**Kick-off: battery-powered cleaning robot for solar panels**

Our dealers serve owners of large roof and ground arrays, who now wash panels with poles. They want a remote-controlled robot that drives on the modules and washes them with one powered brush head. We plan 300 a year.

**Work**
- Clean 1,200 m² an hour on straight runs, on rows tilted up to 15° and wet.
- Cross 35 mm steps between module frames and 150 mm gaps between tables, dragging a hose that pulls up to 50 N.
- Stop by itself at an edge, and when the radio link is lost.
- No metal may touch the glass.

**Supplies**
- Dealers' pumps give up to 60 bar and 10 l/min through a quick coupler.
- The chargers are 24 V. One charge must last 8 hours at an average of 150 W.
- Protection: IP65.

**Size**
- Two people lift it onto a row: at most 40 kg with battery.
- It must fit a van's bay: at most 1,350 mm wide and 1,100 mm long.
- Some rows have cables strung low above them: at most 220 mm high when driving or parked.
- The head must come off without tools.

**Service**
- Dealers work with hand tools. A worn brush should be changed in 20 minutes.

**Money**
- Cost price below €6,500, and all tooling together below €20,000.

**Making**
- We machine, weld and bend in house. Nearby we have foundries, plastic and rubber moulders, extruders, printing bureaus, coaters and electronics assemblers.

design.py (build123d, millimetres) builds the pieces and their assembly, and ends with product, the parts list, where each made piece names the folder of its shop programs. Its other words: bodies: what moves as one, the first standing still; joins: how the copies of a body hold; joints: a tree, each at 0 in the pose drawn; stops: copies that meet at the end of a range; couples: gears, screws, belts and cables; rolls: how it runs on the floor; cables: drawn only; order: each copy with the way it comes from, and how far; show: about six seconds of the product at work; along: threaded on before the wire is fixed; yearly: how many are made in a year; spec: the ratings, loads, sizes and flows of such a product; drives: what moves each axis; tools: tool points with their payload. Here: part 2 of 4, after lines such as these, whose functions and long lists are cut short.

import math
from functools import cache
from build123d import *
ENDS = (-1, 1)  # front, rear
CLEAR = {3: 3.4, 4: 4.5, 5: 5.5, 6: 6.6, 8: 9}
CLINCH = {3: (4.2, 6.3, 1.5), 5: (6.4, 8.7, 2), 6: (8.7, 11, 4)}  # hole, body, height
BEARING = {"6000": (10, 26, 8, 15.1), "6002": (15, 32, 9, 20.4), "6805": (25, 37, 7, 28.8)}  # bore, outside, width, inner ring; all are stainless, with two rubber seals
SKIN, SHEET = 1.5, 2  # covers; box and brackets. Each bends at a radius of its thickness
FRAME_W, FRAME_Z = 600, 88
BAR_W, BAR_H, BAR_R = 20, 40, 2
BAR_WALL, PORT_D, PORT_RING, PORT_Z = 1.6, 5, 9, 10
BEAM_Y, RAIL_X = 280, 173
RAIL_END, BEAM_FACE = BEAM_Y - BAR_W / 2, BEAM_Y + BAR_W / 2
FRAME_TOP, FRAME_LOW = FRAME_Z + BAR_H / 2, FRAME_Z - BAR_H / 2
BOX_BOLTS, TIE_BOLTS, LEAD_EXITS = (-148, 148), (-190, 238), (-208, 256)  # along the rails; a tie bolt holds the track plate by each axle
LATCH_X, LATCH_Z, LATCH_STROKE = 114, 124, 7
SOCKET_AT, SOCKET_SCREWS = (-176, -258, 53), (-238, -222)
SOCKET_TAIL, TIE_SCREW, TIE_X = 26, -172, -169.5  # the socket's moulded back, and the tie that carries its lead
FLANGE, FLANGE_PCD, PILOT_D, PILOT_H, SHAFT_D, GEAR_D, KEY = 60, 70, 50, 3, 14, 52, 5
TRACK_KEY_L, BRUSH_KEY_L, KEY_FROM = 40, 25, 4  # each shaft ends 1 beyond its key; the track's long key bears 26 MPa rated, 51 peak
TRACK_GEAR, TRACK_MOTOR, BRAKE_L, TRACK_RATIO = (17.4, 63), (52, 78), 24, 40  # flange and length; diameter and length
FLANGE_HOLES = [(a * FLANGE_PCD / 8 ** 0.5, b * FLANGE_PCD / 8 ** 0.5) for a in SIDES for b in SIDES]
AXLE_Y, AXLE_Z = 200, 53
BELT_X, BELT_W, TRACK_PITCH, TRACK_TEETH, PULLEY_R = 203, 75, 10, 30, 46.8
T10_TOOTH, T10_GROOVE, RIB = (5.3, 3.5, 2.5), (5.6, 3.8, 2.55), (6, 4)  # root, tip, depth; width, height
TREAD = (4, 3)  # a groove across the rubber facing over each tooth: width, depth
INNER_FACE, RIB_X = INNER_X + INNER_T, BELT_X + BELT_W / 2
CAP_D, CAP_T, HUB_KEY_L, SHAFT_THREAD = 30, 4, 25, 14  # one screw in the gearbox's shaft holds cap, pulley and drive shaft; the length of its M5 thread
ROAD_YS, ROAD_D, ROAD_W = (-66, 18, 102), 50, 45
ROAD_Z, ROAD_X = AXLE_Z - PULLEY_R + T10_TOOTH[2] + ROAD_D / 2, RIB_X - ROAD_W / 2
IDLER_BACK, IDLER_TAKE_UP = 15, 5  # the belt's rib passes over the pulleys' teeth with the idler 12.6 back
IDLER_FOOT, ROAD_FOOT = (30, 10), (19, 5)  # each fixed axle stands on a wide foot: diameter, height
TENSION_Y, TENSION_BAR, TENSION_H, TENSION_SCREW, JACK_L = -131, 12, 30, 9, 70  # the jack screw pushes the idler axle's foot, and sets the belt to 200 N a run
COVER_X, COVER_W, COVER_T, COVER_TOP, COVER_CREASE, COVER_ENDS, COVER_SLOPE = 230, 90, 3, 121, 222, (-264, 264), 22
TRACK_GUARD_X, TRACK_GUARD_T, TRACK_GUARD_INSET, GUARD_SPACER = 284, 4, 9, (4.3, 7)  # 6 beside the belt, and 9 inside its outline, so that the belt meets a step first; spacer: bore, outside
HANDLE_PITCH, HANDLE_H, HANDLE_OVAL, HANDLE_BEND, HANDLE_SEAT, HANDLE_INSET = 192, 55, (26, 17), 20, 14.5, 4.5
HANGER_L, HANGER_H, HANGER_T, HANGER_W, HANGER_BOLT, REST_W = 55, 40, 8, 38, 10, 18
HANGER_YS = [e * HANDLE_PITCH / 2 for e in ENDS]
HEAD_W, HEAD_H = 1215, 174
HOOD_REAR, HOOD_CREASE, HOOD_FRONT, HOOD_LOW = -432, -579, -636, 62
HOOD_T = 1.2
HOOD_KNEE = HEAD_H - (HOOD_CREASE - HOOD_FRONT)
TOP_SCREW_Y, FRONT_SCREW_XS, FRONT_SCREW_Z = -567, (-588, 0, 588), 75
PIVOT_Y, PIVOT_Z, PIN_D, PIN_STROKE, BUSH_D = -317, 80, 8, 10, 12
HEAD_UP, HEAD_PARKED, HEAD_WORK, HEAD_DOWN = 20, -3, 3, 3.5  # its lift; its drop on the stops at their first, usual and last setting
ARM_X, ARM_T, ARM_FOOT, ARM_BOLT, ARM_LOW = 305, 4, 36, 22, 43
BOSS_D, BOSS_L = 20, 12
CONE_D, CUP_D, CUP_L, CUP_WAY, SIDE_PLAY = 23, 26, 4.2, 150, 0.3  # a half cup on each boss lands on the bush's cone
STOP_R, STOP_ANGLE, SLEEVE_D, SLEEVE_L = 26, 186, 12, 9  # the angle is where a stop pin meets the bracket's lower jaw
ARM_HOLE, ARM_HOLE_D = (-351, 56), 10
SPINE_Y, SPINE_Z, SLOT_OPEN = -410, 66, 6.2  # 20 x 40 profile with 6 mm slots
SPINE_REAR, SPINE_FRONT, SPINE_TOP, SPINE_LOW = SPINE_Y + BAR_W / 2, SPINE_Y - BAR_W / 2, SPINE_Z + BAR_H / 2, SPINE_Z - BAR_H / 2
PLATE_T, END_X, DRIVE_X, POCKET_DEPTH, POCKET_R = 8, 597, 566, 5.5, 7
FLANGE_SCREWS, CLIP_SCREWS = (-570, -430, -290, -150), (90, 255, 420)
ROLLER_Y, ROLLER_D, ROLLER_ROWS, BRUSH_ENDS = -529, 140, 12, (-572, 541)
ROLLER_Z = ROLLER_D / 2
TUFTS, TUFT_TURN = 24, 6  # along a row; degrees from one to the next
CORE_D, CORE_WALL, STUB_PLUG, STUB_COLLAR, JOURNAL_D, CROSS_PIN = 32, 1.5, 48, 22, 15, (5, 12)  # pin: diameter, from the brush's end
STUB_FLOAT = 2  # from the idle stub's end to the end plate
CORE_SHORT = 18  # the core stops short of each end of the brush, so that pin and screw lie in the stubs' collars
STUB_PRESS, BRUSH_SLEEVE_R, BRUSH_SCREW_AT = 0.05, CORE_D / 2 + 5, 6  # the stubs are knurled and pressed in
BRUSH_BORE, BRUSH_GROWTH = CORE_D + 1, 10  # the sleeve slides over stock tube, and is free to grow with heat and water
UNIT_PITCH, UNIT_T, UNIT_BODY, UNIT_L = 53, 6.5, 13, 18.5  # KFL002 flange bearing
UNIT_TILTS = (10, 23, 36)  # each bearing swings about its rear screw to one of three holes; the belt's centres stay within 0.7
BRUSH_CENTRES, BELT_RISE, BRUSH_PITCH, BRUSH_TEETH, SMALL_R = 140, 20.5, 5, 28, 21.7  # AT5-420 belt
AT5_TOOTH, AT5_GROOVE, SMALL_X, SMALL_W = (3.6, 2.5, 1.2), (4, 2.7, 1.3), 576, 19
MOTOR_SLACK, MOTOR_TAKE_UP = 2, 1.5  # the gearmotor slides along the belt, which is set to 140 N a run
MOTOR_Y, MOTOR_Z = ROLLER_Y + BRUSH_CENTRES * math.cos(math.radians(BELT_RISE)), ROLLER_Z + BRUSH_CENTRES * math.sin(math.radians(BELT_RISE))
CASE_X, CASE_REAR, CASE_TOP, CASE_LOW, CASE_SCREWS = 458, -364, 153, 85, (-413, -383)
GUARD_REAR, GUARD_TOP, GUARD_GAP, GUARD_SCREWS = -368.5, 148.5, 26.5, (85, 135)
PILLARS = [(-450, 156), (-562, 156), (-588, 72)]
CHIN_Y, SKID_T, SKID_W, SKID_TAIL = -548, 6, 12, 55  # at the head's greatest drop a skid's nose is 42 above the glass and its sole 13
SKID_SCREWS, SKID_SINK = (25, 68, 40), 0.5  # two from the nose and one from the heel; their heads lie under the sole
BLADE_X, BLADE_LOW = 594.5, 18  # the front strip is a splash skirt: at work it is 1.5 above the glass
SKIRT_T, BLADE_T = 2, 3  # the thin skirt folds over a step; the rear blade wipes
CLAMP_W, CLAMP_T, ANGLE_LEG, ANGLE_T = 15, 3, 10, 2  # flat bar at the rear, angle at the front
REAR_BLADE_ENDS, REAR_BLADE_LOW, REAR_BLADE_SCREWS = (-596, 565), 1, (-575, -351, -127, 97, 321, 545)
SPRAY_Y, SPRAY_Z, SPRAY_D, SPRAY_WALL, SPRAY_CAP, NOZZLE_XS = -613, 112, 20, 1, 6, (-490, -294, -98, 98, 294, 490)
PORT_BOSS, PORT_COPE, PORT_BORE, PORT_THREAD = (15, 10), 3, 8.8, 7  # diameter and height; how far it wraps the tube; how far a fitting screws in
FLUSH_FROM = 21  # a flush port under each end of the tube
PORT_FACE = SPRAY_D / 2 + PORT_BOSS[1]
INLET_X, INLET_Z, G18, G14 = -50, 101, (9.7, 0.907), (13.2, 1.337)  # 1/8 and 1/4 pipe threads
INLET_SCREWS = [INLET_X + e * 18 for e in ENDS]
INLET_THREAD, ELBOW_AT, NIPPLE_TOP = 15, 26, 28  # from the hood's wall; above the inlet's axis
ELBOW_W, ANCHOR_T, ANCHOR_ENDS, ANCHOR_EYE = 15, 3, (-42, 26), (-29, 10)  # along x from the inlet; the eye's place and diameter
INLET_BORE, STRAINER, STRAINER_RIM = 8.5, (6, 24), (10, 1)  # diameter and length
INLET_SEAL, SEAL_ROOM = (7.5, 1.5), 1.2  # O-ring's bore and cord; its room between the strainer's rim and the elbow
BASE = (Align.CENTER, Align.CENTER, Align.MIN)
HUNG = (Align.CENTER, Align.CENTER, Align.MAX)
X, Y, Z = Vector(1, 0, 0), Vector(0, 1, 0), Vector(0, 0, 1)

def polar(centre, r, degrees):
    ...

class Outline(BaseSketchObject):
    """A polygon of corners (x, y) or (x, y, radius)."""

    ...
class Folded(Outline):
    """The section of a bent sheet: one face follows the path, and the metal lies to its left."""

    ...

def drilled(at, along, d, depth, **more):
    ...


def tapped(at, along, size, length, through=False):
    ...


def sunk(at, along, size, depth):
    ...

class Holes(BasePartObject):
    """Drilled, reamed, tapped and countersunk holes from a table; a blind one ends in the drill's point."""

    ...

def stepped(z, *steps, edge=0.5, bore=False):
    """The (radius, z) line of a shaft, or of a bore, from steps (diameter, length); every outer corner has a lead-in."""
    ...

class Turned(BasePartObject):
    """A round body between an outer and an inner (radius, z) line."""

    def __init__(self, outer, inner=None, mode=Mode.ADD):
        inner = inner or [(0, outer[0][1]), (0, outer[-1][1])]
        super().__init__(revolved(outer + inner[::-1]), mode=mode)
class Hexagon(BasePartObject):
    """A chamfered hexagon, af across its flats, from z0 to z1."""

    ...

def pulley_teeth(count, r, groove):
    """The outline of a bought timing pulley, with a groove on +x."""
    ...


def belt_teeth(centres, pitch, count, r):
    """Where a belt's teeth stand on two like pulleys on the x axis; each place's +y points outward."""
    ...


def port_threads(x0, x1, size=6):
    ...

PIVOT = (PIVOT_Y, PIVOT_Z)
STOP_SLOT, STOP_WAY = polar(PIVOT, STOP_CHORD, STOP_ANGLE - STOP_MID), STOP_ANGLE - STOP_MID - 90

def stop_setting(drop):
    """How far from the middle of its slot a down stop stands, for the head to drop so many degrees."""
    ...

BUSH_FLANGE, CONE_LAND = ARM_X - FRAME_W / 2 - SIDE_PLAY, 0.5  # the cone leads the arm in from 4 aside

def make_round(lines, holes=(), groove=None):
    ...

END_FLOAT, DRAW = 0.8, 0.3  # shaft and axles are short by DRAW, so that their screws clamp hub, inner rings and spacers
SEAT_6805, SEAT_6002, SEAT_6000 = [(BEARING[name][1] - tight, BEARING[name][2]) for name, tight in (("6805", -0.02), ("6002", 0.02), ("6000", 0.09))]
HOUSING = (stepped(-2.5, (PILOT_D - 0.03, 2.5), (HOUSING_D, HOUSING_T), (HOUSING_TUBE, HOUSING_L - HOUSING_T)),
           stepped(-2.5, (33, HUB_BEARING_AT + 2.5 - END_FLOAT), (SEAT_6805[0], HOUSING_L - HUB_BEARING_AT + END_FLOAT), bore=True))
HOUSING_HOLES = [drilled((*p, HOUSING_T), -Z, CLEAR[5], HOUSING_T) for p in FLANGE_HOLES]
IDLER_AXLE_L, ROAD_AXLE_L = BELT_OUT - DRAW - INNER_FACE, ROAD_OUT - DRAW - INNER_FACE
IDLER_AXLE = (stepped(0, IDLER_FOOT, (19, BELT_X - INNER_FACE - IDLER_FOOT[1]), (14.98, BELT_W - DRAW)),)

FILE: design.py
IDLER_AXLE_HOLES = [tapped((0, 0, 0), Z, 8, 15), tapped((0, 0, IDLER_AXLE_L), -Z, 8, 18)]
IDLER_SPACER = (stepped(0, (19, BELT_W - 2 * SEAT_6002[1]), edge=0.2), stepped(0, (15.5, BELT_W - 2 * SEAT_6002[1]), edge=0.2, bore=True))
ROAD_AXLE = (stepped(0, ROAD_FOOT, (14, ROAD_X - INNER_FACE - ROAD_FOOT[1]), (9.98, ROAD_W - DRAW)),)
ROAD_AXLE_HOLES = [tapped((0, 0, 0), Z, 6, 15), tapped((0, 0, ROAD_AXLE_L), -Z, 6, 15)]
ROAD_SPACER = (stepped(0, (14, ROAD_W - 2 * SEAT_6000[1]), edge=0.3), stepped(0, (10.2, ROAD_W - 2 * SEAT_6000[1]), edge=0.3, bore=True))
ROAD_WHEEL = (stepped(0, (ROAD_D, ROAD_W), edge=1), stepped(0, SEAT_6000, (22, ROAD_W - 2 * SEAT_6000[1]), SEAT_6000, bore=True))
ROAD_GROOVE = (ROAD_D / 2 - 2.5, ROAD_W / 2 - RIB[0] / 2 - 0.5, ROAD_W / 2 + RIB[0] / 2 + 0.5)


@cache
def make_bearing_housing():
    return make_round(HOUSING, HOUSING_HOLES)


@cache
def make_idler_axle():
    return make_round(IDLER_AXLE, IDLER_AXLE_HOLES)


@cache
def make_idler_spacer():
    return make_round(IDLER_SPACER)


@cache
def make_road_axle():
    return make_round(ROAD_AXLE, ROAD_AXLE_HOLES)


@cache
def make_road_spacer():
    return make_round(ROAD_SPACER)


@cache
def make_road_wheel():
    return make_round(ROAD_WHEEL, groove=ROAD_GROOVE)


TENSION_BAR_HOLES = ([tapped((TENSION_BAR / 2, 0, e * TENSION_SCREW), -X, 5, TENSION_BAR, True) for e in ENDS]
                     + [tapped((0, TENSION_BAR / 2, 0), -Y, 6, TENSION_BAR, True)])


@cache
def make_tension_bar():
    with BuildPart() as bar:
        Box(TENSION_BAR, TENSION_BAR, TENSION_H)
        Holes(TENSION_BAR_HOLES)
    return bar.part


HANGER_TOP = COVER_TOP - COVER_T
HANGER_HOLES = ([drilled((0, e * HANGER_BOLT, HANGER_TOP - FRAME_Z), X, CLEAR[6], HANGER_T) for e in ENDS]
                + [tapped((COVER_X - INNER_FACE, 0, 0), Z, 6, HANGER_T, True)])
REST_HOLES = [drilled((0, 0, HANGER_TOP - FRAME_Z), X, CLEAR[6], HANGER_T), tapped((HANGER_L, 0, HANGER_T / 2), -X, 4, 12)]
REST_ENDS = [(y, HANGER_TOP - HANGER_T / 2) for y in BOX_BOLTS]  # they hold the track guard


def make_angle(width, holes):
    """It lies on its top, with the short leg up."""
    with BuildPart() as angle:
        with BuildSketch(Plane.XZ):
            Outline([(0, 0), (HANGER_L, 0), (HANGER_L, HANGER_T), (HANGER_T, HANGER_T), (HANGER_T, HANGER_H), (0, HANGER_H)])
        extrude(amount=width / 2, both=True)
        Holes(holes)
    return angle.part


@cache
def make_hanger():
    """Reaches over the belt and carries cover and handle."""
    return make_angle(HANGER_W, HANGER_HOLES)


@cache
def make_cover_rest():
    """Keeps the cover's end off the belt when a hand leans on it, and carries the track guard."""
    return make_angle(REST_W, REST_HOLES)


@cache
def make_track_cover():
    front, rear = [(y, (COVER_CREASE - abs(y)) * math.tan(math.radians(COVER_SLOPE))) for y in COVER_ENDS]
    with BuildPart() as cover:
        with BuildSketch(Plane.YZ):
            Folded([rear, (COVER_CREASE, 0), (-COVER_CREASE, 0), front], COVER_T)
        extrude(amount=COVER_W / 2, both=True)
        Holes([drilled((0, y, 0), -Z, CLEAR[6], COVER_T) for y in HANGER_YS])
    return cover.part


TRACK_GUARD_HOLES = [drilled((TRACK_GUARD_T / 2, *p), -X, CLEAR[4], TRACK_GUARD_T) for p in REST_ENDS]


@cache
def make_track_guard():
    """Keeps fingers out of the belt's nips; its two openings clear the hub's cap and the idler's screw, and show only smooth hubs."""
    low, end, wide = TRACK_GUARD_INSET, AXLE_Y + AXLE_Z - TRACK_GUARD_INSET, RAIL_END - 4
    half = [(end, low, AXLE_Z - low), (end, FRAME_LOW - 2), (wide, FRAME_LOW - 2), (wide, FRAME_TOP - 4), (COVER_CREASE, COVER_TOP)]
    with BuildPart() as guard:
        with BuildSketch(Plane.YZ):
            Outline(half + [(-c[0], *c[1:]) for c in half[::-1]], r=3)
            with Locations((AXLE_Y, AXLE_Z)):
                Circle(CAP_D / 2 + 2, mode=Mode.SUBTRACT)
            with Locations((-AXLE_Y, AXLE_Z)):
                SlotOverall(2 * IDLER_TAKE_UP + 15, 15, mode=Mode.SUBTRACT)
        extrude(amount=TRACK_GUARD_T / 2, both=True)
        Holes(TRACK_GUARD_HOLES)
    return guard.part


# ---------------------------------------------------------------- head

def spine_outline():
    """A 20 x 40 profile with six 6 mm slots."""
    slot = [(-SLOT_OPEN / 2, 0), (-SLOT_OPEN / 2, 1.8), (-5.5, 1.8), (-5.5, 3.4), (-2.8, 6.1)]
    slot += [(-u, v) for u, v in slot[::-1]]
    w, h = BAR_W / 2, BAR_H / 2
    half = [(w, -h, 1.5), *[(w - v, z + u) for z in (-PORT_Z, PORT_Z) for u, v in slot], (w, h, 1.5), *[(-u, h - v) for u, v in slot]]
    return half + [(-c[0], -c[1], *c[2:]) for c in half]


SPINE_VOID = [(8.2, -2.7), (8.2, 2.7), (6.2, 2.7), (2.8, 6.1), (-2.8, 6.1), (-6.2, 2.7), (-8.2, 2.7), (-8.2, -2.7), (-6.2, -2.7), (-2.8, -6.1), (2.8, -6.1), (6.2, -2.7)]
SPINE_PORT_D, SPINE_HOLES = 4.2, port_threads(-END_X, DRIVE_X, 5)


@cache
def make_spine():
    with BuildPart() as spine:
        with BuildSketch(Plane.YZ.offset(-END_X)):
            Outline(spine_outline())
            Outline(SPINE_VOID, mode=Mode.SUBTRACT)
            with Locations((0, PORT_Z), (0, -PORT_Z)):
                Circle(SPINE_PORT_D / 2, mode=Mode.SUBTRACT)
        extrude(amount=END_X + DRIVE_X)
        Holes(SPINE_HOLES)
    return spine.part


PLUNGER_BOSS = (stepped(-CUP_L, (CUP_D, CUP_L), (BOSS_D, BOSS_L), edge=0.3),)
CUP_MOUTH, CUP_CUT = CONE_D + 2 * (CONE_LAND + CUP_L - BUSH_FLANGE), CUP_L + 0.3
PLUNGER_BOSS_HOLES = [drilled((0, 0, BOSS_L), -Z, 10.5, BOSS_L, tap=12, pitch=1.5, tap_depth=BOSS_L)]  # M12 x 1.5 for the plunger
CUP = [(CUP_MOUTH / 2, -CUP_L), (5, CUP_MOUTH / 2 - 5 - CUP_L), (5, BOSS_L - 0.5), (5.5, BOSS_L)]


@cache
def make_plunger_boss():
    """Its half cup, on +x, rests on the bush and holds the plunger before the bore while the head is hung on."""
    with BuildPart() as boss:
        Turned(*PLUNGER_BOSS, CUP)
        with Locations((0, 0, -CUP_L)):
            Box(CUP_D, CUP_D, CUP_CUT, align=(Align.MAX, Align.CENTER, Align.MIN), mode=Mode.SUBTRACT)
        Holes(PLUNGER_BOSS_HOLES)
    return boss.part


@cache
def make_left_arm():
    """Its tail comes down on the bracket's sleeve when the head is fully up; its slot takes the down stop."""
    lift = polar(PIVOT, FRAME_Z - PORT_Z + SLEEVE_D / 2 - PIVOT_Z, 90 + HEAD_UP)
    fold = SPINE_REAR + 2 * ARM_T
    with BuildPart() as arm:
        with BuildSketch(Plane.YZ):
            Outline([(fold, SPINE_LOW), (fold + 8, SPINE_LOW, 6), (ARM_HOLE[0], ARM_LOW, 20), (PIVOT_Y - 13, ARM_LOW + 2, 10), (PIVOT_Y + 15, PIVOT_Z - 6, 20),
                     (*polar(lift, 18, HEAD_UP), 4), (*polar(lift, 44, HEAD_UP), 3), (-BEAM_Y + 3, FRAME_TOP - 2, 4), (-BEAM_FACE - 14, FRAME_TOP - 4, 30),
                     (PIVOT_Y - 24, PIVOT_Z + 15, 14), (-370, 78, 10), (fold + 8, SPINE_TOP, 6), (fold, SPINE_TOP)])
            with Locations(PIVOT):
                Circle(BOSS_D / 2 + 0.1, mode=Mode.SUBTRACT)
            with Locations(ARM_HOLE):
                Circle(ARM_HOLE_D / 2, mode=Mode.SUBTRACT)
            with Locations(STOP_SLOT):
                SlotOverall(2 * stop_setting(HEAD_DOWN) + 6, 6.2, rotation=STOP_WAY, mode=Mode.SUBTRACT)
        extrude(amount=ARM_T)
        with BuildSketch(Plane.XY.offset(SPINE_LOW)):
            Folded([(ARM_T - ARM_FOOT, SPINE_REAR), (ARM_T, SPINE_REAR), (ARM_T, fold + 2)], ARM_T)
        extrude(amount=BAR_H)
        Holes([drilled((ARM_T - ARM_BOLT, SPINE_REAR, SPINE_Z + e * PORT_Z), Y, CLEAR[6], ARM_T) for e in ENDS])
    return arm.part


@cache
def make_right_arm():
    with BuildPart() as arm:
        add(make_left_arm())
        mirror(about=Plane.YZ, mode=Mode.REPLACE)
    return arm.part


# The plates of the head lie from x = 0 to PLATE_T, in the robot's y and z.
UNDER_TOP, IN_REAR, IN_FRONT = HEAD_H - HOOD_T, HOOD_REAR - HOOD_T, HOOD_FRONT + HOOD_T
FACET = HOOD_T * math.tan(math.radians(22.5))
ROOF = [(IN_REAR, UNDER_TOP, 3), (HOOD_CREASE + FACET, UNDER_TOP, 3), (IN_FRONT, HOOD_KNEE - FACET, 3)]
ROLLER, SPRAY, MOTOR = (ROLLER_Y, ROLLER_Z), (SPRAY_Y, SPRAY_Z), (MOTOR_Y, MOTOR_Z)
SPINE_PORTS = [(SPINE_Y, SPINE_Z + e * PORT_Z) for e in ENDS]
UNIT_PIVOT = polar(ROLLER, UNIT_PITCH / 2, UNIT_TILTS[0])
UNIT_BOLTS = [UNIT_PIVOT] + [polar(UNIT_PIVOT, -UNIT_PITCH, tilt) for tilt in UNIT_TILTS]
ROLLER_LOW = polar(UNIT_PIVOT, -UNIT_PITCH / 2, UNIT_TILTS[-1])
GUARD_RISE = math.degrees(math.atan2(MOTOR_Z - ROLLER_LOW[1], MOTOR_Y - ROLLER_LOW[0]))
ROOF_HOLE = tapped((PLATE_T / 2, TOP_SCREW_Y, UNDER_TOP), -Z, 4, 8)
BLADE_ROOM = IN_FRONT + SKIRT_T + ANGLE_LEG + 3  # what lies behind this clears the front squeegee's angle


def guard_line(along, gap=GUARD_GAP):
    """A point under the roller's belt, so far along it from the roller at its lowest."""
    return polar(polar(ROLLER_LOW, gap, GUARD_RISE - 90), along, GUARD_RISE)


def guard_corner(y, gap):
    return y, guard_line(0, gap)[1] + (y - guard_line(0, gap)[0]) * math.tan(math.radians(GUARD_RISE))


# The skids lie under the plates' edges: down from the nose to the chin, level to the heel, and up to the tail.
NOSE, KEEL_HEEL, KEEL_TAIL = (IN_FRONT, HOOD_LOW + SKID_T), guard_line(0, GUARD_GAP + SKIN), guard_line(SKID_TAIL, GUARD_GAP + SKIN)
CHIN = (CHIN_Y, KEEL_HEEL[1], SKID_T + 2)
RAMP = math.degrees(math.atan2(CHIN[1] - NOSE[1], CHIN[0] - NOSE[0]))
RAMP_WAY, GUARD_WAY = [Vector(0, *polar((0, 0), 1, angle + 90)) for angle in (RAMP, GUARD_RISE)]
KEEL = [CHIN, (*KEEL_HEEL, SKID_T + 2), guard_line(SKID_TAIL + 3, GUARD_GAP + SKIN), (SPINE_FRONT - 5, SPINE_LOW)]
SKID_SEATS = [(Vector(0, *polar(NOSE, s, RAMP)), RAMP_WAY) for s in SKID_SCREWS[:2]] + [(Vector(0, *guard_line(SKID_SCREWS[2], GUARD_GAP + SKIN)), GUARD_WAY)]
SKID_HOLES = [drilled(p - way * SKID_T, way, CLEAR[4], SKID_T, countersink=9 + 2 * SKID_SINK) for p, way in SKID_SEATS]


def skid_threads(guard):
    """In a plate's edge; the last lies behind the belt guard's thickness."""
    return [tapped(p + X * (PLATE_T / 2) + way * gap, way, 4, 10) for (p, way), gap in zip(SKID_SEATS, (0, 0, guard))]


@cache
def make_skid():
    """Meets a step before any metal does, lifts the head on a slope of 18 degrees, and lets it down again."""
    with BuildPart() as skid:
        with BuildSketch(Plane.YZ):
            Folded([KEEL_TAIL, KEEL_HEEL, CHIN[:2], polar(NOSE, SKID_T / 2, RAMP)], SKID_T)
        extrude(amount=SKID_W / 2, both=True)
        Holes(SKID_HOLES)
    return skid.part


END_POCKETS = [[(-444, 163), (-556, 163), (-556, 96), (-444, 96)], [(-444, 88), (-488, 88), (-488, 69), (-444, 69)],
               [(-564, 154), (-584, 154), (-601, 137), (-601, 72), (-568, 62)]]
END_PLATE_HOLES = ([ROOF_HOLE] + skid_threads(0) + [sunk((0, *p), X, 5, PLATE_T) for p in (*SPINE_PORTS, SPRAY)]
                   + [tapped((PLATE_T, *p), -X, 6, PLATE_T, True) for p in UNIT_BOLTS])


@cache
def make_end_plate():
    with BuildPart() as plate:
        with BuildSketch(Plane.YZ):
            Outline([*ROOF, NOSE, *KEEL, (SPINE_REAR, SPINE_LOW), (SPINE_REAR, SPINE_TOP), (IN_REAR, SPINE_TOP, 2.5)], r=3)
        extrude(amount=PLATE_T)
        with BuildSketch(Plane.YZ.offset(PLATE_T)):
            for pocket in END_POCKETS:
                Outline(pocket, r=POCKET_R)
        extrude(amount=-POCKET_DEPTH, mode=Mode.SUBTRACT)
        Holes(END_PLATE_HOLES)
    return plate.part


DRIVE_POCKETS = [[(-462, 158), (-550, 158), (-550, 96), (-440, 96), (-440, 140)], [(-434, 88), (-488, 88), (-488, 66), (-434, 66)],
                 [(-558, 146), (-582, 146), (-600, 128), (-600, 86), (-558, 86)]]
DRIVE_PLATE_HOLES = ([sunk((PLATE_T, *p), -X, 5, PLATE_T) for p in (*SPINE_PORTS, SPRAY)]
                     + [tapped((PLATE_T, *p), -X, 6, PLATE_T, True) for p in UNIT_BOLTS]
                     + [tapped((PLATE_T, *p), -X, 5, PLATE_T, True) for p in PILLARS]
                     + [tapped((PLATE_T / 2, CASE_SCREWS[0], CASE_TOP - SKIN), -Z, 4, 7.6), tapped((PLATE_T / 2, CASE_SCREWS[1], CASE_LOW + SKIN), Z, 4, 7.6)])
MOTOR_TRAVEL, MOTOR_MID = MOTOR_SLACK + MOTOR_TAKE_UP, polar(MOTOR, (MOTOR_TAKE_UP - MOTOR_SLACK) / 2, BELT_RISE)
MOTOR_SLOTS = [(MOTOR_MID[0] + a, MOTOR_MID[1] + b) for a, b in FLANGE_HOLES]


@cache
def make_drive_plate_blank():
    top, low, rear = CASE_TOP - SKIN, CASE_LOW + SKIN, CASE_REAR - SKIN
    with BuildPart() as plate:
        with BuildSketch(Plane.YZ):
            Outline([(IN_REAR - 3, 167, 6), (HOOD_CREASE + 3, 167, 10), (SPRAY_Y - 12, 117, 10), (SPRAY_Y - 12, 96, 6), (BLADE_ROOM, 86, 6), (BLADE_ROOM, 66, 10),
                     *KEEL, (SPINE_REAR, SPINE_LOW), (SPINE_REAR, low, 2), (rear, low), (rear, top), (IN_REAR - 3, top)], r=3)
            with Locations(MOTOR_MID):
                SlotCenterToCenter(MOTOR_TRAVEL, PILOT_D + 0.3, rotation=BELT_RISE, mode=Mode.SUBTRACT)
            with Locations(polar(UNIT_PIVOT, -UNIT_PITCH / 2, UNIT_TILTS[1])):
                SlotCenterToCenter(math.dist(ROLLER, ROLLER_LOW), JOURNAL_D + 4, rotation=UNIT_TILTS[1] + 90, mode=Mode.SUBTRACT)
        extrude(amount=PLATE_T)
    return plate.part


@cache
def make_drive_plate():
    """Carries the roller's left bearing, and the gearmotor in slots that tension the belt."""
    with BuildPart() as plate:
        add(make_drive_plate_blank())
        with BuildSketch(Plane.YZ):
            with Locations(MOTOR_SLOTS):
                SlotCenterToCenter(MOTOR_TRAVEL, CLEAR[5], rotation=BELT_RISE)
        extrude(amount=PLATE_T, mode=Mode.SUBTRACT)
        with BuildSketch(Plane.YZ.offset(PLATE_T)):
            for pocket in DRIVE_POCKETS:
                Outline(pocket, r=POCKET_R)
        extrude(amount=-POCKET_DEPTH, mode=Mode.SUBTRACT)
        Holes(DRIVE_PLATE_HOLES)
    return plate.part


GUARD_POCKETS = [[(-502, 164), (-550, 164), (-550, 53), (-512, 53), (-384, 111), (-384, 124)],
                 [(-558, 143), (-592, 143), (-626, 109), (-626, 84), (-558, 84)]]
GUARD_PLATE_HOLES = ([ROOF_HOLE] + skid_threads(SKIN) + [sunk((PLATE_T, *p), -X, 5, PLATE_T) for p in PILLARS]
                     + [tapped((PLATE_T / 2, *guard_line(s)), GUARD_WAY, 4, 8) for s in GUARD_SCREWS]
                     + [tapped((PLATE_T / 2, GUARD_REAR - SKIN, MOTOR_Z + 5), -Y, 4, 8)])


@cache
def make_guard_plate():
    rear, top = GUARD_REAR - SKIN, GUARD_TOP - SKIN
    with BuildPart() as plate:
        with BuildSketch(Plane.YZ):
            Outline([*ROOF, NOSE, CHIN, (*guard_line(-SKIN / math.tan(math.radians(GUARD_RISE))), SKID_T + 2),
                     guard_corner(rear, GUARD_GAP), (rear, top), (IN_REAR, top)], r=3)
        extrude(amount=PLATE_T)
        with BuildSketch(Plane.YZ):
            for pocket in GUARD_POCKETS:
                Outline(pocket, r=POCKET_R)
        extrude(amount=POCKET_DEPTH, mode=Mode.SUBTRACT)
        Holes(GUARD_PLATE_HOLES)
    return plate.part


RIB_FOOT = SPINE_FRONT - 25
RIB_HOLES = [ROOF_HOLE, drilled((PLATE_T / 2, RIB_FOOT, SPINE_Z + PORT_Z), Y, CLEAR[4], SPINE_FRONT - RIB_FOOT)]


@cache
def make_rib():
    """Arches over the roller from the spine, and steadies hood and spray tube; its keyhole slides over the tube's bosses."""
    with BuildPart() as rib:
        with BuildSketch(Plane.YZ):
            Outline([*ROOF, (IN_FRONT, SPRAY_Z - 16), (SPRAY_Y + 13, SPRAY_Z - 16), (-570, 154, 40), (-453, 154, 50), (-453, SPINE_TOP + 10), (RIB_FOOT, SPINE_TOP),
                     (RIB_FOOT, SPINE_Z + 2), (SPINE_FRONT, SPINE_Z + 2, 1), (SPINE_FRONT, SPINE_TOP, 1), (IN_REAR, SPINE_TOP, 2.5)], r=2)
            with Locations(SPRAY):
                Circle(SPRAY_D / 2 + 0.3, mode=Mode.SUBTRACT)
                Rectangle(PORT_BOSS[0] + 2, SPRAY_D, align=(Align.CENTER, Align.MAX), mode=Mode.SUBTRACT)
        extrude(amount=PLATE_T)
        Holes(RIB_HOLES)
    return rib.part


PILLAR_L = END_X - DRIVE_X - PLATE_T
PILLAR = (stepped(0, (10, PILLAR_L), edge=0.3), stepped(0, (CLEAR[5], PILLAR_L), edge=0.3, bore=True))


@cache
def make_pillar():
    return make_round(PILLAR)


TOP_SCREW_XS, HOOD_FOOT = (-END_X - PLATE_T / 2, 0, END_X + PLATE_T / 2), SPINE_TOP + HOOD_T


@cache
def make_hood():
    with BuildPart() as hood:
        with BuildSketch(Plane.YZ):
            Folded([(SPINE_REAR - 1, HOOD_FOOT), (HOOD_REAR, HOOD_FOOT), (HOOD_REAR, HEAD_H), (HOOD_CREASE, HEAD_H), (HOOD_FRONT, HOOD_KNEE), (HOOD_FRONT, HOOD_LOW)], HOOD_T)
        extrude(amount=HEAD_W / 2, both=True)
        with BuildSketch(Plane.XZ.offset(-SPINE_REAR)):  # room for motor and belt
            Outline([(CASE_X - 8, 0), (HEAD_W, 0), (HEAD_W, CASE_TOP + 1), (DRIVE_X - 1, CASE_TOP + 1, 2), (DRIVE_X - 1, SPINE_TOP + 5, 2), (CASE_X - 8, SPINE_TOP + 5, 2)])
        extrude(amount=SPINE_REAR - IN_REAR + 1, mode=Mode.SUBTRACT)
        Holes([drilled((x, TOP_SCREW_Y, HEAD_H), -Z, CLEAR[4], HOOD_T) for x in TOP_SCREW_XS]
              + [drilled((x, HOOD_FRONT, FRONT_SCREW_Z), Y, CLEAR[4], HOOD_T) for x in FRONT_SCREW_XS]
              + [drilled((x, SPINE_Y, HOOD_FOOT), -Z, CLEAR[5], HOOD_T) for x in (*FLANGE_SCREWS, *CLIP_SCREWS, *INLET_SCREWS)]
              + [drilled((INLET_X, HOOD_REAR, INLET_Z), -Y, 13.5, HOOD_T)])
    return hood.part


INLET_HOLES = [drilled((INLET_X, HOOD_REAR, INLET_Z), Y, 13.5, SHEET)]


@cache
def make_inlet_bracket():
    """Leads the pull of the supply hose into the spine."""
    with BuildPart() as bracket:
        with BuildSketch(Plane.YZ.offset(INLET_X)):
            Folded([(HOOD_REAR, INLET_Z + 14), (HOOD_REAR, HOOD_FOOT), (SPINE_REAR - 1, HOOD_FOOT)], SHEET)
        extrude(amount=INLET_SCREWS[1] - INLET_X + 10, both=True)
        Holes(INLET_HOLES + [drilled((x, SPINE_Y, HOOD_FOOT), Z, CLEAR[4], SHEET) for x in INLET_SCREWS])
    return bracket.part


@cache
def make_hose_anchor():
    """On the spine's back. Its fork keeps the inlet's elbow from turning; the supply hose's cable grip hooks into its eye, low and between the tracks."""
    (x0, x1), low, top, gap = ANCHOR_ENDS, SPINE_Z + 1, INLET_Z + ELBOW_W / 2, ELBOW_W / 2 + 0.2
    with BuildPart() as anchor:
        with BuildSketch(Plane.XZ):
            Outline([(x0, SPINE_TOP), (-x1, low), (x1, low), (x1, top), (gap, top, 1), (gap, INLET_Z - gap - 1, 0.5), (-gap, INLET_Z - gap - 1, 0.5), (-gap, top, 1), (x0, top)], r=5)
            with Locations((ANCHOR_EYE[0], top - ANCHOR_EYE[1])):
                Circle(ANCHOR_EYE[1] / 2, mode=Mode.SUBTRACT)
            with Locations([(x - INLET_X, SPINE_Z + PORT_Z) for x in INLET_SCREWS]):
                Circle(CLEAR[6] / 2, mode=Mode.SUBTRACT)
        extrude(amount=-ANCHOR_T)
    return anchor.part

@cache
def make_motor_cover():
    front, fold, end = HOOD_REAR + 0.3, CASE_REAR - 2 * SKIN, DRIVE_X + PLATE_T + 2
    with BuildPart() as cover:
        with BuildSketch(Plane.YZ.offset(CASE_X + 2 * SKIN)):
            Folded([(SPINE_REAR + 2, CASE_LOW), (CASE_REAR, CASE_LOW), (CASE_REAR, CASE_TOP), (front, CASE_TOP)], SKIN)
        extrude(amount=end - CASE_X - 2 * SKIN)
        with BuildSketch(Plane.XY.offset(CASE_TOP - SKIN)):
            Outline([(CASE_X + SKIN + 0.2, fold), (CASE_X + SKIN + 0.2, front), (end, front), (end, fold)])
        extrude(amount=SKIN)
        with BuildSketch(Plane.XY.offset(CASE_LOW + 2 * SKIN)):
            Folded([(end, CASE_REAR), (CASE_X, CASE_REAR), (CASE_X, fold - 1)], SKIN)
        extrude(amount=CASE_TOP - CASE_LOW - 4 * SKIN)
        with BuildSketch(Plane.YZ.offset(CASE_X)):  # the notch lets the cable in
            Outline([(fold, CASE_LOW), (fold, CASE_TOP), (front, CASE_TOP), (front, CASE_LOW + 15), (SPINE_REAR + 2, CASE_LOW + 15, 4), (SPINE_REAR + 2, CASE_LOW)])
        extrude(amount=SKIN)
        Holes([drilled((DRIVE_X + PLATE_T / 2, CASE_SCREWS[0], CASE_TOP), -Z, CLEAR[4], SKIN), drilled((DRIVE_X + PLATE_T / 2, CASE_SCREWS[1], CASE_LOW), Z, CLEAR[4], SKIN)])
    return cover.part


GUARD_SEATS = [(Vector(END_X + PLATE_T / 2, *guard_line(s, GUARD_GAP + SKIN)), GUARD_WAY) for s in GUARD_SCREWS] + [(Vector(END_X + PLATE_T / 2, GUARD_REAR, MOTOR_Z + 5), -Y)]


@cache
def make_belt_guard():
    start = DRIVE_X + PLATE_T + 3.2  # beyond the heads of the gearmotor's screws
    with BuildPart() as guard:
        with BuildSketch(Plane.YZ.offset(start)):
            Folded([guard_line(2, GUARD_GAP + SKIN), guard_corner(GUARD_REAR, GUARD_GAP + SKIN), (GUARD_REAR, GUARD_TOP), (IN_REAR + 3, GUARD_TOP)], SKIN)
        extrude(amount=HEAD_W / 2 - start)
        Holes([drilled(at, way, CLEAR[4], SKIN) for at, way in GUARD_SEATS] + [drilled(SKID_SEATS[2][0] + X * (END_X + PLATE_T / 2), GUARD_WAY, CLEAR[4], SKIN)])
    return guard.part


def make_blade(x0, x1, depth, thickness, screws):
    """A rubber strip whose screws lie on y = 0, and whose lip lies depth below."""
    with BuildPart() as blade:
        with BuildSketch():
            Outline([(x0, -depth), (x1, -depth), (x1, CLAMP_W / 2), (x0, CLAMP_W / 2)], r=1)
            with Locations([(x, 0) for x in screws]):
                Circle(CLEAR[4] / 2, mode=Mode.SUBTRACT)
        extrude(amount=thickness)
    return blade.part


@cache
def make_front_squeegee():
    return make_blade(-BLADE_X, BLADE_X, FRONT_SCREW_Z - BLADE_LOW, SKIRT_T, FRONT_SCREW_XS)


@cache
def make_rear_squeegee():
    return make_blade(*REAR_BLADE_ENDS, SPINE_Z - PORT_Z - REAR_BLADE_LOW, BLADE_T, REAR_BLADE_SCREWS)


FRONT_CLAMP = [(-CLAMP_W / 2, 0), (CLAMP_W / 2 - ANGLE_T, 0), (CLAMP_W / 2 - ANGLE_T, ANGLE_T - ANGLE_LEG), (CLAMP_W / 2, ANGLE_T - ANGLE_LEG),
               (CLAMP_W / 2, ANGLE_T), (-CLAMP_W / 2, ANGLE_T)]
FRONT_CLAMP_HOLES = [drilled((x, 0, ANGLE_T), -Z, CLEAR[4], ANGLE_T) for x in FRONT_SCREW_XS]
REAR_CLAMP_HOLES = [drilled((x, 0, CLAMP_T), -Z, CLEAR[4], CLAMP_T) for x in REAR_BLADE_SCREWS]


@cache
def make_front_clamp():
    """An angle, stiff enough to span between the hood's three screws; it is changed with its squeegee."""
    with BuildPart() as angle:
        with BuildSketch(Plane.YZ):
            Outline(FRONT_CLAMP)
        extrude(amount=BLADE_X, both=True)
        Holes(FRONT_CLAMP_HOLES)
    return angle.part


@cache
def make_rear_clamp():
    x0, x1 = REAR_BLADE_ENDS
    with BuildPart() as bar:
        with Locations(((x0 + x1) / 2, 0)):
            Box(x1 - x0, CLAMP_W, CLAMP_T, align=BASE)
        Holes(REAR_CLAMP_HOLES)
    return bar.part


FEED_WAY = (Y + Z).normalized()
SPRAY_ENDS = (-END_X + SPRAY_CAP, DRIVE_X - SPRAY_CAP)
FLUSH_XS = (SPRAY_ENDS[0] + FLUSH_FROM, SPRAY_ENDS[1] - FLUSH_FROM)
SPRAY_PORTS = [(x, -Z) for x in NOZZLE_XS + FLUSH_XS] + [(INLET_X, FEED_WAY)]
SPRAY_HOLES = [drilled(X * x + way * (SPRAY_D / 2), -way, PORT_BORE, 5) for x, way in SPRAY_PORTS]
SPRAY_PLUG = (stepped(0, (SPRAY_D, SPRAY_CAP), (SPRAY_D - 2 * SPRAY_WALL - 0.2, 10)),)
SPRAY_PLUG_HOLES = [tapped((0, 0, 0), Z, 5, 10)]
SPRAY_BOSS_L = PORT_BOSS[1] + PORT_COPE
SPRAY_BOSS = (stepped(-PORT_COPE, (PORT_BOSS[0], SPRAY_BOSS_L), edge=0.1), stepped(-PORT_COPE, (PORT_BORE - 0.3, SPRAY_BOSS_L), edge=0.1, bore=True))
SPRAY_BOSS_HOLES = [drilled((0, 0, PORT_BOSS[1]), -Z, PORT_BORE, SPRAY_BOSS_L, tap=G18[0], pitch=G18[1], tap_depth=PORT_THREAD + 2)]  # Rp1/8


@cache
def make_spray_tube():
    with BuildPart() as tube:
        with BuildSketch(Plane.YZ.offset(SPRAY_ENDS[0])):
            Circle(SPRAY_D / 2)
            Circle(SPRAY_D / 2 - SPRAY_WALL, mode=Mode.SUBTRACT)
        extrude(amount=SPRAY_ENDS[1] - SPRAY_ENDS[0])
        Holes(SPRAY_HOLES)
    return tube.part


@cache
def make_spray_plug():
    return make_round(SPRAY_PLUG, SPRAY_PLUG_HOLES)


@cache
def make_spray_boss():
    """Coped to the tube, whose crown lies on z = 0 along x; nothing stands into the tube's bore."""
    with BuildPart() as boss:
        Turned(*SPRAY_BOSS)
        with Locations(Plane.YZ), Locations((0, -SPRAY_D / 2)):
            Cylinder(SPRAY_D / 2, SPRAY_D, mode=Mode.SUBTRACT)
        Holes(SPRAY_BOSS_HOLES)
    return boss.part


# The cross pin drives the brush sleeve by two deep open slots; a screw in its other end runs in a groove of the idle stub, and keeps it on.
# The core has no holes, so the stubs are pressed in at any angle. A stub's z = 0 is the brush's end.
# The drive stub's shoulder places the roller. The idle stub has none: it finds its place in its bearing before the set screw is tightened.
CORE_ENDS, STUB_END = (BRUSH_ENDS[0] + CORE_SHORT, BRUSH_ENDS[1] - CORE_SHORT), -CORE_SHORT - STUB_PLUG
PLUG_D, PLUG_PILOT = CORE_D - 2 * CORE_WALL + STUB_PRESS, (28.5, 4)
STUB_SHOULDER = END_X + CORE_ENDS[0] - UNIT_L - STUB_COLLAR
DRIVE_STUB_HOLES = [drilled((CORE_D / 2, 0, -CROSS_PIN[1]), -X, CROSS_PIN[0], CORE_D)]
STUB_GROOVE = (CORE_D / 2 - 3.5, -BRUSH_SCREW_AT - 2.2, -BRUSH_SCREW_AT + 2.2)
STUB_HOLLOW = [drilled((0, 0, STUB_END), Z, 23, STUB_PLUG - 4)]
STUB_BODY = (PLUG_PILOT, (PLUG_D, STUB_PLUG - PLUG_PILOT[1]), (CORE_D, STUB_COLLAR))
IDLE_STUB = (stepped(STUB_END, *STUB_BODY, (JOURNAL_D - 0.02, STUB_SHOULDER + UNIT_L - STUB_FLOAT)),)
DRIVE_STUB = (stepped(STUB_END, *STUB_BODY, (19, STUB_SHOULDER), (JOURNAL_D - 0.02, SMALL_X + SMALL_W - DRIVE_X + UNIT_L)),)
STUB_KEY_L = 16
STUB_KEY_AT = SMALL_X + 1 + STUB_KEY_L / 2 - BRUSH_ENDS[1]


@cache
def make_roller_core():
    with BuildPart() as core:
        with BuildSketch(Plane.YZ.offset(CORE_ENDS[0])):
            Circle(CORE_D / 2)
            Circle(CORE_D / 2 - CORE_WALL, mode=Mode.SUBTRACT)
        extrude(amount=CORE_ENDS[1] - CORE_ENDS[0])
    return core.part


@cache
def make_idle_stub():
    return make_round(IDLE_STUB, STUB_HOLLOW, STUB_GROOVE)


@cache
def make_drive_stub():
    with BuildPart() as stub:
        Turned(*DRIVE_STUB)
        Holes(STUB_HOLLOW + DRIVE_STUB_HOLES)
        with BuildSketch(Plane.YZ.offset(JOURNAL_D / 2)):  # DIN 6885 keyseat
            with Locations((0, STUB_KEY_AT)):
                SlotOverall(STUB_KEY_L, KEY, rotation=90)
        extrude(amount=-3, mode=Mode.SUBTRACT)
    return stub.part


# ---------------------------------------------------------------- standard parts

@cache
def make_screw(kind, d, length):
    """cap ISO 4762, button ISO 7380, sunk ISO 10642, hex ISO 4017, set ISO 4026, pan: a tapping screw, thumb: DIN 653."""
    r, tip, key = d / 2, 0.1 * d, {3: 2, 4: 2.5, 5: 3, 6: 4, 8: 5}.get(d, 2)
    shank = [(r - tip, -length), (r, tip - length), (r, 0)]
    with BuildPart() as screw:
        if kind == "cap":
            head = {4: 7, 5: 8.5, 6: 10, 8: 13}[d] / 2
            Turned(shank + [(head, 0), (head, 0.9 * d), (head - tip, d)])
            Hexagon(key + 1, 0.45 * d, d, mode=Mode.SUBTRACT)
        elif kind in ("button", "pan"):
            head, high = {3: (2.85, 1.65), 4: (3.8, 2.2), 5: (4.75, 2.75), 6: (5.25, 3.3), 3.5: (3.3, 2.9)}[d]
            Turned(shank + [(head, 0)] + [(head * math.cos(a), high * (0.15 + 0.85 * math.sin(a) / math.sin(1.1))) for a in (0, 0.4, 0.75, 1.1)])
            Hexagon(key, 0.35 * high, high, mode=Mode.SUBTRACT)
        elif kind == "sunk":
            Turned(shank[:2] + [(r, -0.62 * d), (1.12 * d, 0)])
            Hexagon(key, -0.45 * d, 0, mode=Mode.SUBTRACT)
        elif kind == "hex":
            Turned(shank)
            Hexagon({6: 10, 8: 13}[d], 0, {6: 4, 8: 5.3}[d])
        elif kind == "thumb":
            Turned(shank + [(2 * d, 0), (2 * d, 0.7 * d), (2 * d - 0.5, 0.8 * d)])
        else:
            Turned(shank)
            Hexagon(r, -0.39 * length, 0, mode=Mode.SUBTRACT)
    return screw.part


@cache
def make_nut(d, af, high, insert=0):
    with BuildPart() as nut:
        Hexagon(af, 0, high)
        if insert:
            Turned([(0.47 * af, high), (0.4 * af, high + insert)])
        Hole(d / 2, high + insert)
    return nut.part


@cache
def make_ring(bore, outside, high):
    with BuildPart() as ring:
        Cylinder(outside / 2, high, align=BASE)
        Hole(bore / 2, high)
    return ring.part


@cache
def make_clinch_nut(d):
    shank, body, high = CLINCH[d]
    return make_round(([(shank / 2, -0.9), (shank / 2, 0), (body / 2, 0), (body / 2, high)], [(d / 2, -0.9), (d / 2, high)]))


@cache
def make_blind_nut():
    """Self-clinching M6 with a closed end, so that the box stays sealed."""
    shank, body = CLINCH[6][0] / 2, CLINCH[6][1] / 2
    return make_round(([(shank, -0.9), (shank, 0), (body, 0), (body, 5), (4.8, 5), (4.8, 13.2)], [(3, -0.9), (3, 11), (0, 11), (0, 13.2)]))


@cache
def make_bumper():
    return make_round(([(4.2, -4), (5, 0)],))


@cache
def make_harness_holder():
    """A loop that is stuck on a wall at z = 0; the leads run through it along y."""
    with BuildPart() as holder:
        with BuildSketch(Plane.XZ):
            with Locations((0, 14.5)):
                RectangleRounded(38, 29, 4)
                RectangleRounded(35, 26, 2.5, mode=Mode.SUBTRACT)
        extrude(amount=6, both=True)
    return holder.part


@cache
def make_pin(d, length):
    return make_round((stepped(0, (d, length), edge=0.4),))


@cache
def make_inner_ring(name):
    bore, outside, width, ring = BEARING[name]
    return make_round(([(ring / 2, 0), (ring / 2, width)], stepped(0, (bore, width), edge=0.3, bore=True)))


@cache
def make_outer_ring(name):
    bore, outside, width, ring = BEARING[name]
    seal, face = ring / 2 + 0.05, outside / 2 - (ring - bore) / 2
    return make_round((stepped(0, (outside, width), edge=0.3), [(face, 0), (face, 0.3), (seal, 0.3), (seal, width - 0.3), (face, width - 0.3), (face, width)]))


@cache
def make_key(length):
    with BuildPart() as key:
        with BuildSketch(Plane.YZ):
            SlotOverall(length, KEY, rotation=90)
        extrude(amount=KEY)
    return key.part


@cache
def make_slot_nut(d):
    """For a 6 mm slot; z = 0 is the profile's face."""
    half = [(2.95, -0.6), (2.95, -1.8), (5, -1.8), (5, -3.4), (3.4, -5)]
    with BuildPart() as nut:
        with BuildSketch(Plane.YZ):
            Outline(half + [(-u, v) for u, v in half[::-1]])
        extrude(amount=6, both=True)
        Hole(d / 2, 5)
    return nut.part


@cache
def make_handle():
    """Oval U-handle; its screws sit in channels that open outward. It stands on z = 0 and spans x."""
    x, top = HANDLE_PITCH / 2 - HANDLE_INSET, HANDLE_H - HANDLE_OVAL[1] / 2
    with BuildPart() as handle:
        with BuildLine(Plane.XZ) as path:
            FilletPolyline((-x, 0), (-x, top), (x, top), (x, 0), radius=HANDLE_BEND)
        with BuildSketch(Plane.XY.shift_origin((-x, 0, 0))):
            Ellipse(HANDLE_OVAL[1] / 2, HANDLE_OVAL[0] / 2)
        sweep(path=path.wire())
        with Locations([(e * HANDLE_PITCH / 2, 0, HANDLE_H) for e in ENDS]):
            CounterBoreHole(CLEAR[6] / 2, 6, HANDLE_H - HANDLE_SEAT, HANDLE_H)
    return handle.part


# Index plungers: thread, its length, hexagon, barrel's end, pin, its stroke, knob's end and diameter. z = 0 is the face they bear on.
HEAD_PLUNGER = (12, BOSS_L, 17, 13, PIN_D, PIN_STROKE, 33, 20)
LID_PLUNGER = (8, SKIN + 4.5, 13, 14, 5, LATCH_STROKE, 31, 19)


@cache
def make_plunger_body(thread, length, af, barrel, pin, stroke, end, knob):
    with BuildPart() as body:
        Turned([(thread / 2, -length), (thread / 2, 0), (pin / 2 + 2, 0), (pin / 2 + 2, barrel)])
        Hexagon(af, 0, 0.55 * af - 3)
        Hole(pin / 2 + 0.02, 2 * barrel)
        with Locations((0, 0, barrel - stroke - 5)):
            Cylinder(pin / 2 + 0.9, stroke + 2, align=BASE, mode=Mode.SUBTRACT)
    return body.part


@cache
def make_plunger_pin(thread, length, af, barrel, pin, stroke, end, knob):
    return make_round((stepped(-length - stroke + 0.5, (pin, length + barrel - 5.5), (pin + 1.6, 2), (pin, stroke + 11), edge=0.4),))


@cache
def make_plunger_knob(thread, length, af, barrel, pin, stroke, end, knob):
    neck = pin / 2 + 1.5
    return make_round(([(neck, barrel), (neck, end - 10), (neck + 1.5, end - 7), (knob / 2, end - 4.5), (knob / 2, end - 2), (knob / 2 - 2, end - 0.6), (knob / 5, end)],
                       [(pin / 2, barrel), (pin / 2, barrel + 8), (0, barrel + 8), (0, end)]))


# Gearmotors: z = 0 is the flange's face and the shaft points along +z. Their gears and bearings aren't drawn
@cache
def make_gear_case(flange, length):
    with BuildPart() as case:
        with BuildSketch():
            RectangleRounded(FLANGE, FLANGE, 3)
        extrude(amount=-flange)
        Turned([(GEAR_D / 2, -length), (GEAR_D / 2, 0), (PILOT_D / 2 - 0.01, 0), (PILOT_D / 2 - 0.01, PILOT_H - 0.5), (PILOT_D / 2 - 0.5, PILOT_H)])
        Turned([(4.5, -length), (4.5, 3 - length), (22, 3 - length), (22, -14), (8.52, -14), (8.52, PILOT_H)], mode=Mode.SUBTRACT)
        with Locations(FLANGE_HOLES):
            Cylinder(2.5, min(flange, 12), align=HUNG, mode=Mode.SUBTRACT)
    return case.part


@cache
def make_carrier(length, key):
    """Output shaft with its planet carrier; its end has a DIN 332 centre thread."""
    r, end = SHAFT_D / 2 - 0.01, KEY_FROM + key + 1
    with BuildPart() as carrier:
        Turned([(21.5, 3.05 - length), (21.5, -14.05), (8.5, -14.05), (8.5, PILOT_H), (r, PILOT_H), (r, end - 0.5), (r - 0.5, end)],
               [(4.5, 3.05 - length), (4.5, -18), (0, -18), (0, end - SHAFT_THREAD - 3), (2.5, end - SHAFT_THREAD - 2), (2.5, end)])
        with BuildSketch(Plane.XY.offset(7 - length), Plane.XY.offset(-length / 2 - 5)):
            with PolarLocations(14, 3):
                Circle(10)
                Circle(8.5, mode=Mode.SUBTRACT)
        extrude(amount=length / 2 - 15, mode=Mode.SUBTRACT)
        with BuildSketch(Plane.YZ.offset(SHAFT_D / 2)):
            with Locations((0, KEY_FROM + key / 2)):
                SlotOverall(key, KEY, rotation=90)
        extrude(amount=-3, mode=Mode.SUBTRACT)
    return carrier.part


@cache
def make_stator(gear, d, length):
    """Motor case with its winding and Hall sensors."""
    back = -gear - length
    with BuildPart() as stator:
        Turned(stepped(back, (d, 10), (d - 1.5, length - 20), (d, 10)),
               [(4.02, back), (4.02, back + 10), (13.5, back + 10), (13.5, -gear - 10), (4.02, -gear - 10), (4.02, -gear)])
    return stator.part


@cache
def make_driver_plug(x, length, width, high):
    """z = 0 is its socket's floor; the cut corner keys it."""
    with BuildPart() as plug:
        Box(length + 0.02, width + 0.02, high, align=BASE)
        chamfer(plug.edges().filter_by(Axis.Z).sort_by_distance((length, width, 0))[0], 1.5)
    return plug.part


@cache
def make_rotor(gear, length, brake):
    """Magnet rotor; its shaft ends in the sun gear, and at the back in the brake's disc."""
    back = -gear - length
    tail = [(15, back - 8), (15, back - 5), (4, back - 5)] if brake else [(4, back + 1)]
    return make_round((tail + [(4, back + 10.05), (13, back + 10.05), (13, -gear - 10.05), (4, -gear - 10.05), (4, -19)],))


@cache
def make_brake():
    back = -TRACK_GEAR[1] - TRACK_MOTOR[1]
    return make_round(([(19, back - BRAKE_L), (20, back - BRAKE_L + 1), (20, back)],
                       [(0, back - BRAKE_L), (0, back - 8.2), (15.5, back - 8.2), (15.5, back - 4.8), (4.5, back - 4.8), (4.5, back)]))


def make_belt(centres, pitch, count, r, back, tooth, width):
    root, tip, high = tooth
    with BuildPart() as belt:
        with BuildSketch():
            SlotCenterToCenter(centres, 2 * (r + back))
            SlotCenterToCenter(centres, 2 * r, mode=Mode.SUBTRACT)
            with Locations(belt_teeth(centres, pitch, count, r)):
                Outline([(-root / 2, 0), (-tip / 2, -high), (tip / 2, -high), (root / 2, 0), (0, back / 2)])
        extrude(amount=width)
    return belt.part


@cache
def make_track_belt():
    with BuildPart() as belt:
        add(make_belt(2 * AXLE_Y, TRACK_PITCH, TRACK_TEETH, PULLEY_R, AXLE_Z - PULLEY_R, T10_TOOTH, BELT_W))
        with BuildSketch(Plane.XY.offset(BELT_W / 2)):
            SlotCenterToCenter(2 * AXLE_Y, 2 * PULLEY_R + 2)
            SlotCenterToCenter(2 * AXLE_Y, 2 * (PULLEY_R - RIB[1]), mode=Mode.SUBTRACT)
        extrude(amount=RIB[0] / 2, both=True)
        with BuildSketch():
            with Locations(belt_teeth(2 * AXLE_Y, TRACK_PITCH, TRACK_TEETH, AXLE_Z)):
                Rectangle(TREAD[0], 2 * TREAD[1])
        extrude(amount=BELT_W, mode=Mode.SUBTRACT)
    return belt.part


@cache
def make_roller_belt():
    return make_belt(BRUSH_CENTRES, BRUSH_PITCH, BRUSH_TEETH, SMALL_R, 1.5, AT5_TOOTH, SMALL_W - 3)


@cache
def make_small_pulley(bore, flanged):
    """AT5 pulley; its set screw bears on the key, from +x."""
    with BuildPart() as pulley:
        with BuildSketch():
            Outline(pulley_teeth(BRUSH_TEETH, SMALL_R, AT5_GROOVE))
        extrude(amount=SMALL_W)
        if flanged:
            with Locations((0, 0, 0), (0, 0, SMALL_W - 1)):
                Cylinder(SMALL_R + 3, 1, align=BASE)
        Hole(bore / 2, SMALL_W)
        with Locations(((bore / 2 + 2.3) / 2, 0)):
            Box(bore / 2 + 2.3, KEY, SMALL_W, align=BASE, mode=Mode.SUBTRACT)
        Holes([drilled((SMALL_R + 1, 0, SMALL_W / 2), -X, 4, SMALL_R - 3)])
    return pulley.part


@cache
def make_unit_housing():
    """Two-bolt flange bearing, 67 x 42; z = 0 lies on the plate."""
    with BuildPart() as housing:
        with BuildSketch():
            Outline([(39.8, 0, 7), (0, 24.7, 21), (-39.8, 0, 7), (0, -24.7, 21)])
        extrude(amount=UNIT_T)
        Turned(stepped(0, (37, UNIT_BODY), edge=1))
        Turned([(10.5, 0), (10.5, 2.95), (13.02, 2.95), (13.02, 9.05), (10.5, 9.05), (10.5, UNIT_BODY)], mode=Mode.SUBTRACT)
        with GridLocations(UNIT_PITCH, 0, 2, 1):
            Hole(3.5, UNIT_T)
    return housing.part


@cache
def make_unit_ring():
    return make_round(([(10, 1), (10, 3), (13, 3), (13, 9), (10, 9), (10, UNIT_BODY + 0.2), (12, UNIT_BODY + 0.2), (12, UNIT_L)], [(JOURNAL_D / 2, 1), (JOURNAL_D / 2, UNIT_L)]),
                      [drilled((12.5, 0, UNIT_L - 3), -X, 4, 7)])


@cache
def make_brush():
    """Tufts of nylon bristles in helical rows on a plastic sleeve, along z."""
    length, sleeve, tip = BRUSH_ENDS[1] - BRUSH_ENDS[0], BRUSH_SLEEVE_R, math.sqrt(ROLLER_D ** 2 / 4 - 25)
    pitch = (length - 36) / TUFTS
    with BuildPart() as tuft:
        with BuildSketch():
            Outline([(sleeve - 1, -2), (tip, -5), (tip, 5), (sleeve - 1, 2)])
        extrude(amount=pitch - 2)
    with BuildPart() as brush:
        Cylinder(sleeve, length, align=BASE)
        with Locations([Pos(Z=19 + j * pitch) * Rot(Z=360 * k / ROLLER_ROWS + j * TUFT_TURN) for j in range(TUFTS) for k in range(ROLLER_ROWS)]):
            add(tuft.part)
        Turned(stepped(0, (BRUSH_BORE, length), edge=1, bore=True), mode=Mode.SUBTRACT)
        with BuildSketch(Plane.YZ):
            with Locations((0, length)):
                SlotCenterToCenter(2 * (CROSS_PIN[1] + BRUSH_GROWTH), CROSS_PIN[0] + 0.3, rotation=90)
        extrude(amount=sleeve, both=True, mode=Mode.SUBTRACT)
        Holes([drilled((sleeve, 0, BRUSH_SCREW_AT), -X, 4, 6)])
    return brush.part


@cache
def make_nozzle():
    """z = 0 lies on the boss, and the fan spreads along y."""
    with BuildPart() as nozzle:
        Turned([(G18[0] / 2, -PORT_THREAD), (G18[0] / 2, 0), (4.5, 0), (4.5, 10), (3.5, 12)])
        Hexagon(12, 0, 6)
        Turned([(2.5, -PORT_THREAD), (2.5, 8), (0.6, 9.5), (0.6, 12)], mode=Mode.SUBTRACT)
        with Locations((0, 0, 12)):
            Box(1.4, 10, 1.5, align=HUNG, mode=Mode.SUBTRACT)
    return nozzle.part


@cache
def make_flush_plug():
    with BuildPart() as plug:
        Turned([(G18[0] / 2, -PORT_THREAD), (G18[0] / 2, 0)])
        Hexagon(12, 0, 5)
    return plug.part


@cache
def make_strainer():
    """A thimble whose rim, under z = 0, lies in the inlet's recess, under the O-ring. The mesh in its windows isn't drawn"""
    (d, length), (rim, thick) = STRAINER, STRAINER_RIM
    with BuildPart() as strainer:
        Turned([(d / 2, -length), (d / 2, -thick), (rim / 2, -thick), (rim / 2, 0)], [(0, -length), (0, 0.5 - length), (d / 2 - 0.5, 0.5 - length), (d / 2 - 0.5, 0)])
        with Locations((0, 0, -length / 2 - thick / 2)):
            Box(d, d - 2, length - 4, mode=Mode.SUBTRACT)
    return strainer.part


@cache
def make_inlet_seal():
    """The elbow squeezes it into the inlet's recess, and seals the parallel G1/4 thread."""
    bore, cord = INLET_SEAL
    with BuildPart() as seal:
        Torus((bore + cord) / 2, cord / 2)
    return seal.part


@cache
def make_hose_fitting():
    with BuildPart() as fitting:
        Turned([(G18[0] / 2, -PORT_THREAD), (G18[0] / 2, 0), (6, 0), (6, 16)])
        Hexagon(13, 0, 5)
        Hexagon(14, 7, 16)
        Turned([(2.5, -PORT_THREAD), (2.5, 6), (4, 6), (4, 16)], mode=Mode.SUBTRACT)
    return fitting.part


@cache
def make_inlet():
    """Bulkhead elbow, threaded along +z; z = 0 is the wall's inner face, and the hose leaves along +x."""
    with BuildPart() as inlet:
        with Locations((0, 0, -9)):
            Box(18, 18, 18)
        Turned([(G14[0] / 2, 0), (G14[0] / 2, INLET_THREAD)])
        with Locations(Plane((0, 0, -10), z_dir=X)):
            Hexagon(14, 9, 20)
            Turned([(2.5, 0), (2.5, 10), (4, 10), (4, 20)], mode=Mode.SUBTRACT)
        seat, rim = INLET_THREAD - SEAL_ROOM - STRAINER_RIM[1], STRAINER_RIM[0] / 2 + 0.1
        Turned([(INLET_BORE / 2, -13), (INLET_BORE / 2, seat), (rim, seat), (rim, INLET_THREAD)], mode=Mode.SUBTRACT)
    return inlet.part


@cache
def make_inlet_elbow():
    """Goes on the inlet by its swivel nut. Its nipple, along +x, stands upright, and the supply hose's coupler turns on it."""
    top = NIPPLE_TOP
    with BuildPart() as elbow:
        Hexagon(17, INLET_THREAD - 6.5, INLET_THREAD)
        with Locations((0, 0, INLET_THREAD)):
            Box(ELBOW_W, ELBOW_W, 2 * (ELBOW_AT - INLET_THREAD), align=BASE)
        with Locations(Plane((0, 0, ELBOW_AT), z_dir=X)):
            Turned([(6, 0), (6, top - 13), (4.8, top - 12), (4.8, top - 9), (6, top - 8), (6, top - 2), (5, top)])
            Turned([(3, -3), (3, top)], mode=Mode.SUBTRACT)
        Turned([(G14[0] / 2, 0), (G14[0] / 2, INLET_THREAD), (2.5, INLET_THREAD), (2.5, ELBOW_AT)], mode=Mode.SUBTRACT)
    return elbow.part


HOSE_Y, HOSE_Z = IN_REAR - 10, ROLLER_D + 16


@cache
def make_hose():
    start = polar(SPRAY, PORT_FACE + 6, 45)
    with BuildPart() as hose:
        with BuildLine(Plane.YZ) as path:
            FilletPolyline((HOSE_Y, INLET_Z + 10), (HOSE_Y, HOSE_Z), (SPRAY_Y + HOSE_Z - SPRAY_Z, HOSE_Z), start, radius=30)
        with BuildSketch(Plane((0, HOSE_Y, INLET_Z + 10))):
            Circle(4)
            Circle(2.5, mode=Mode.SUBTRACT)
        sweep(path=path.wire())
    return hose.part


@cache
def make_cable_clip():
    """P-clip for a 7 mm cable along x, screwed down at the origin."""
    with BuildPart() as clip:
        with BuildSketch(Plane.YZ):
            Outline([(5, 0), (5, SKIN), (-12, SKIN), (-12, 0)])
            with Locations((-12, 4.5)):
                Circle(4.6)
                Circle(3.55, mode=Mode.SUBTRACT)
            Outline([(-20, 0), (-20, -1), (5, -1), (5, 0)], mode=Mode.SUBTRACT)
        extrude(amount=5, both=True)
        Hole(CLEAR[4] / 2, SKIN)
    return clip.part


TIE_LOOP = (TIE_X + RAIL_X, -12, SOCKET_AT[2] - FRAME_LOW)
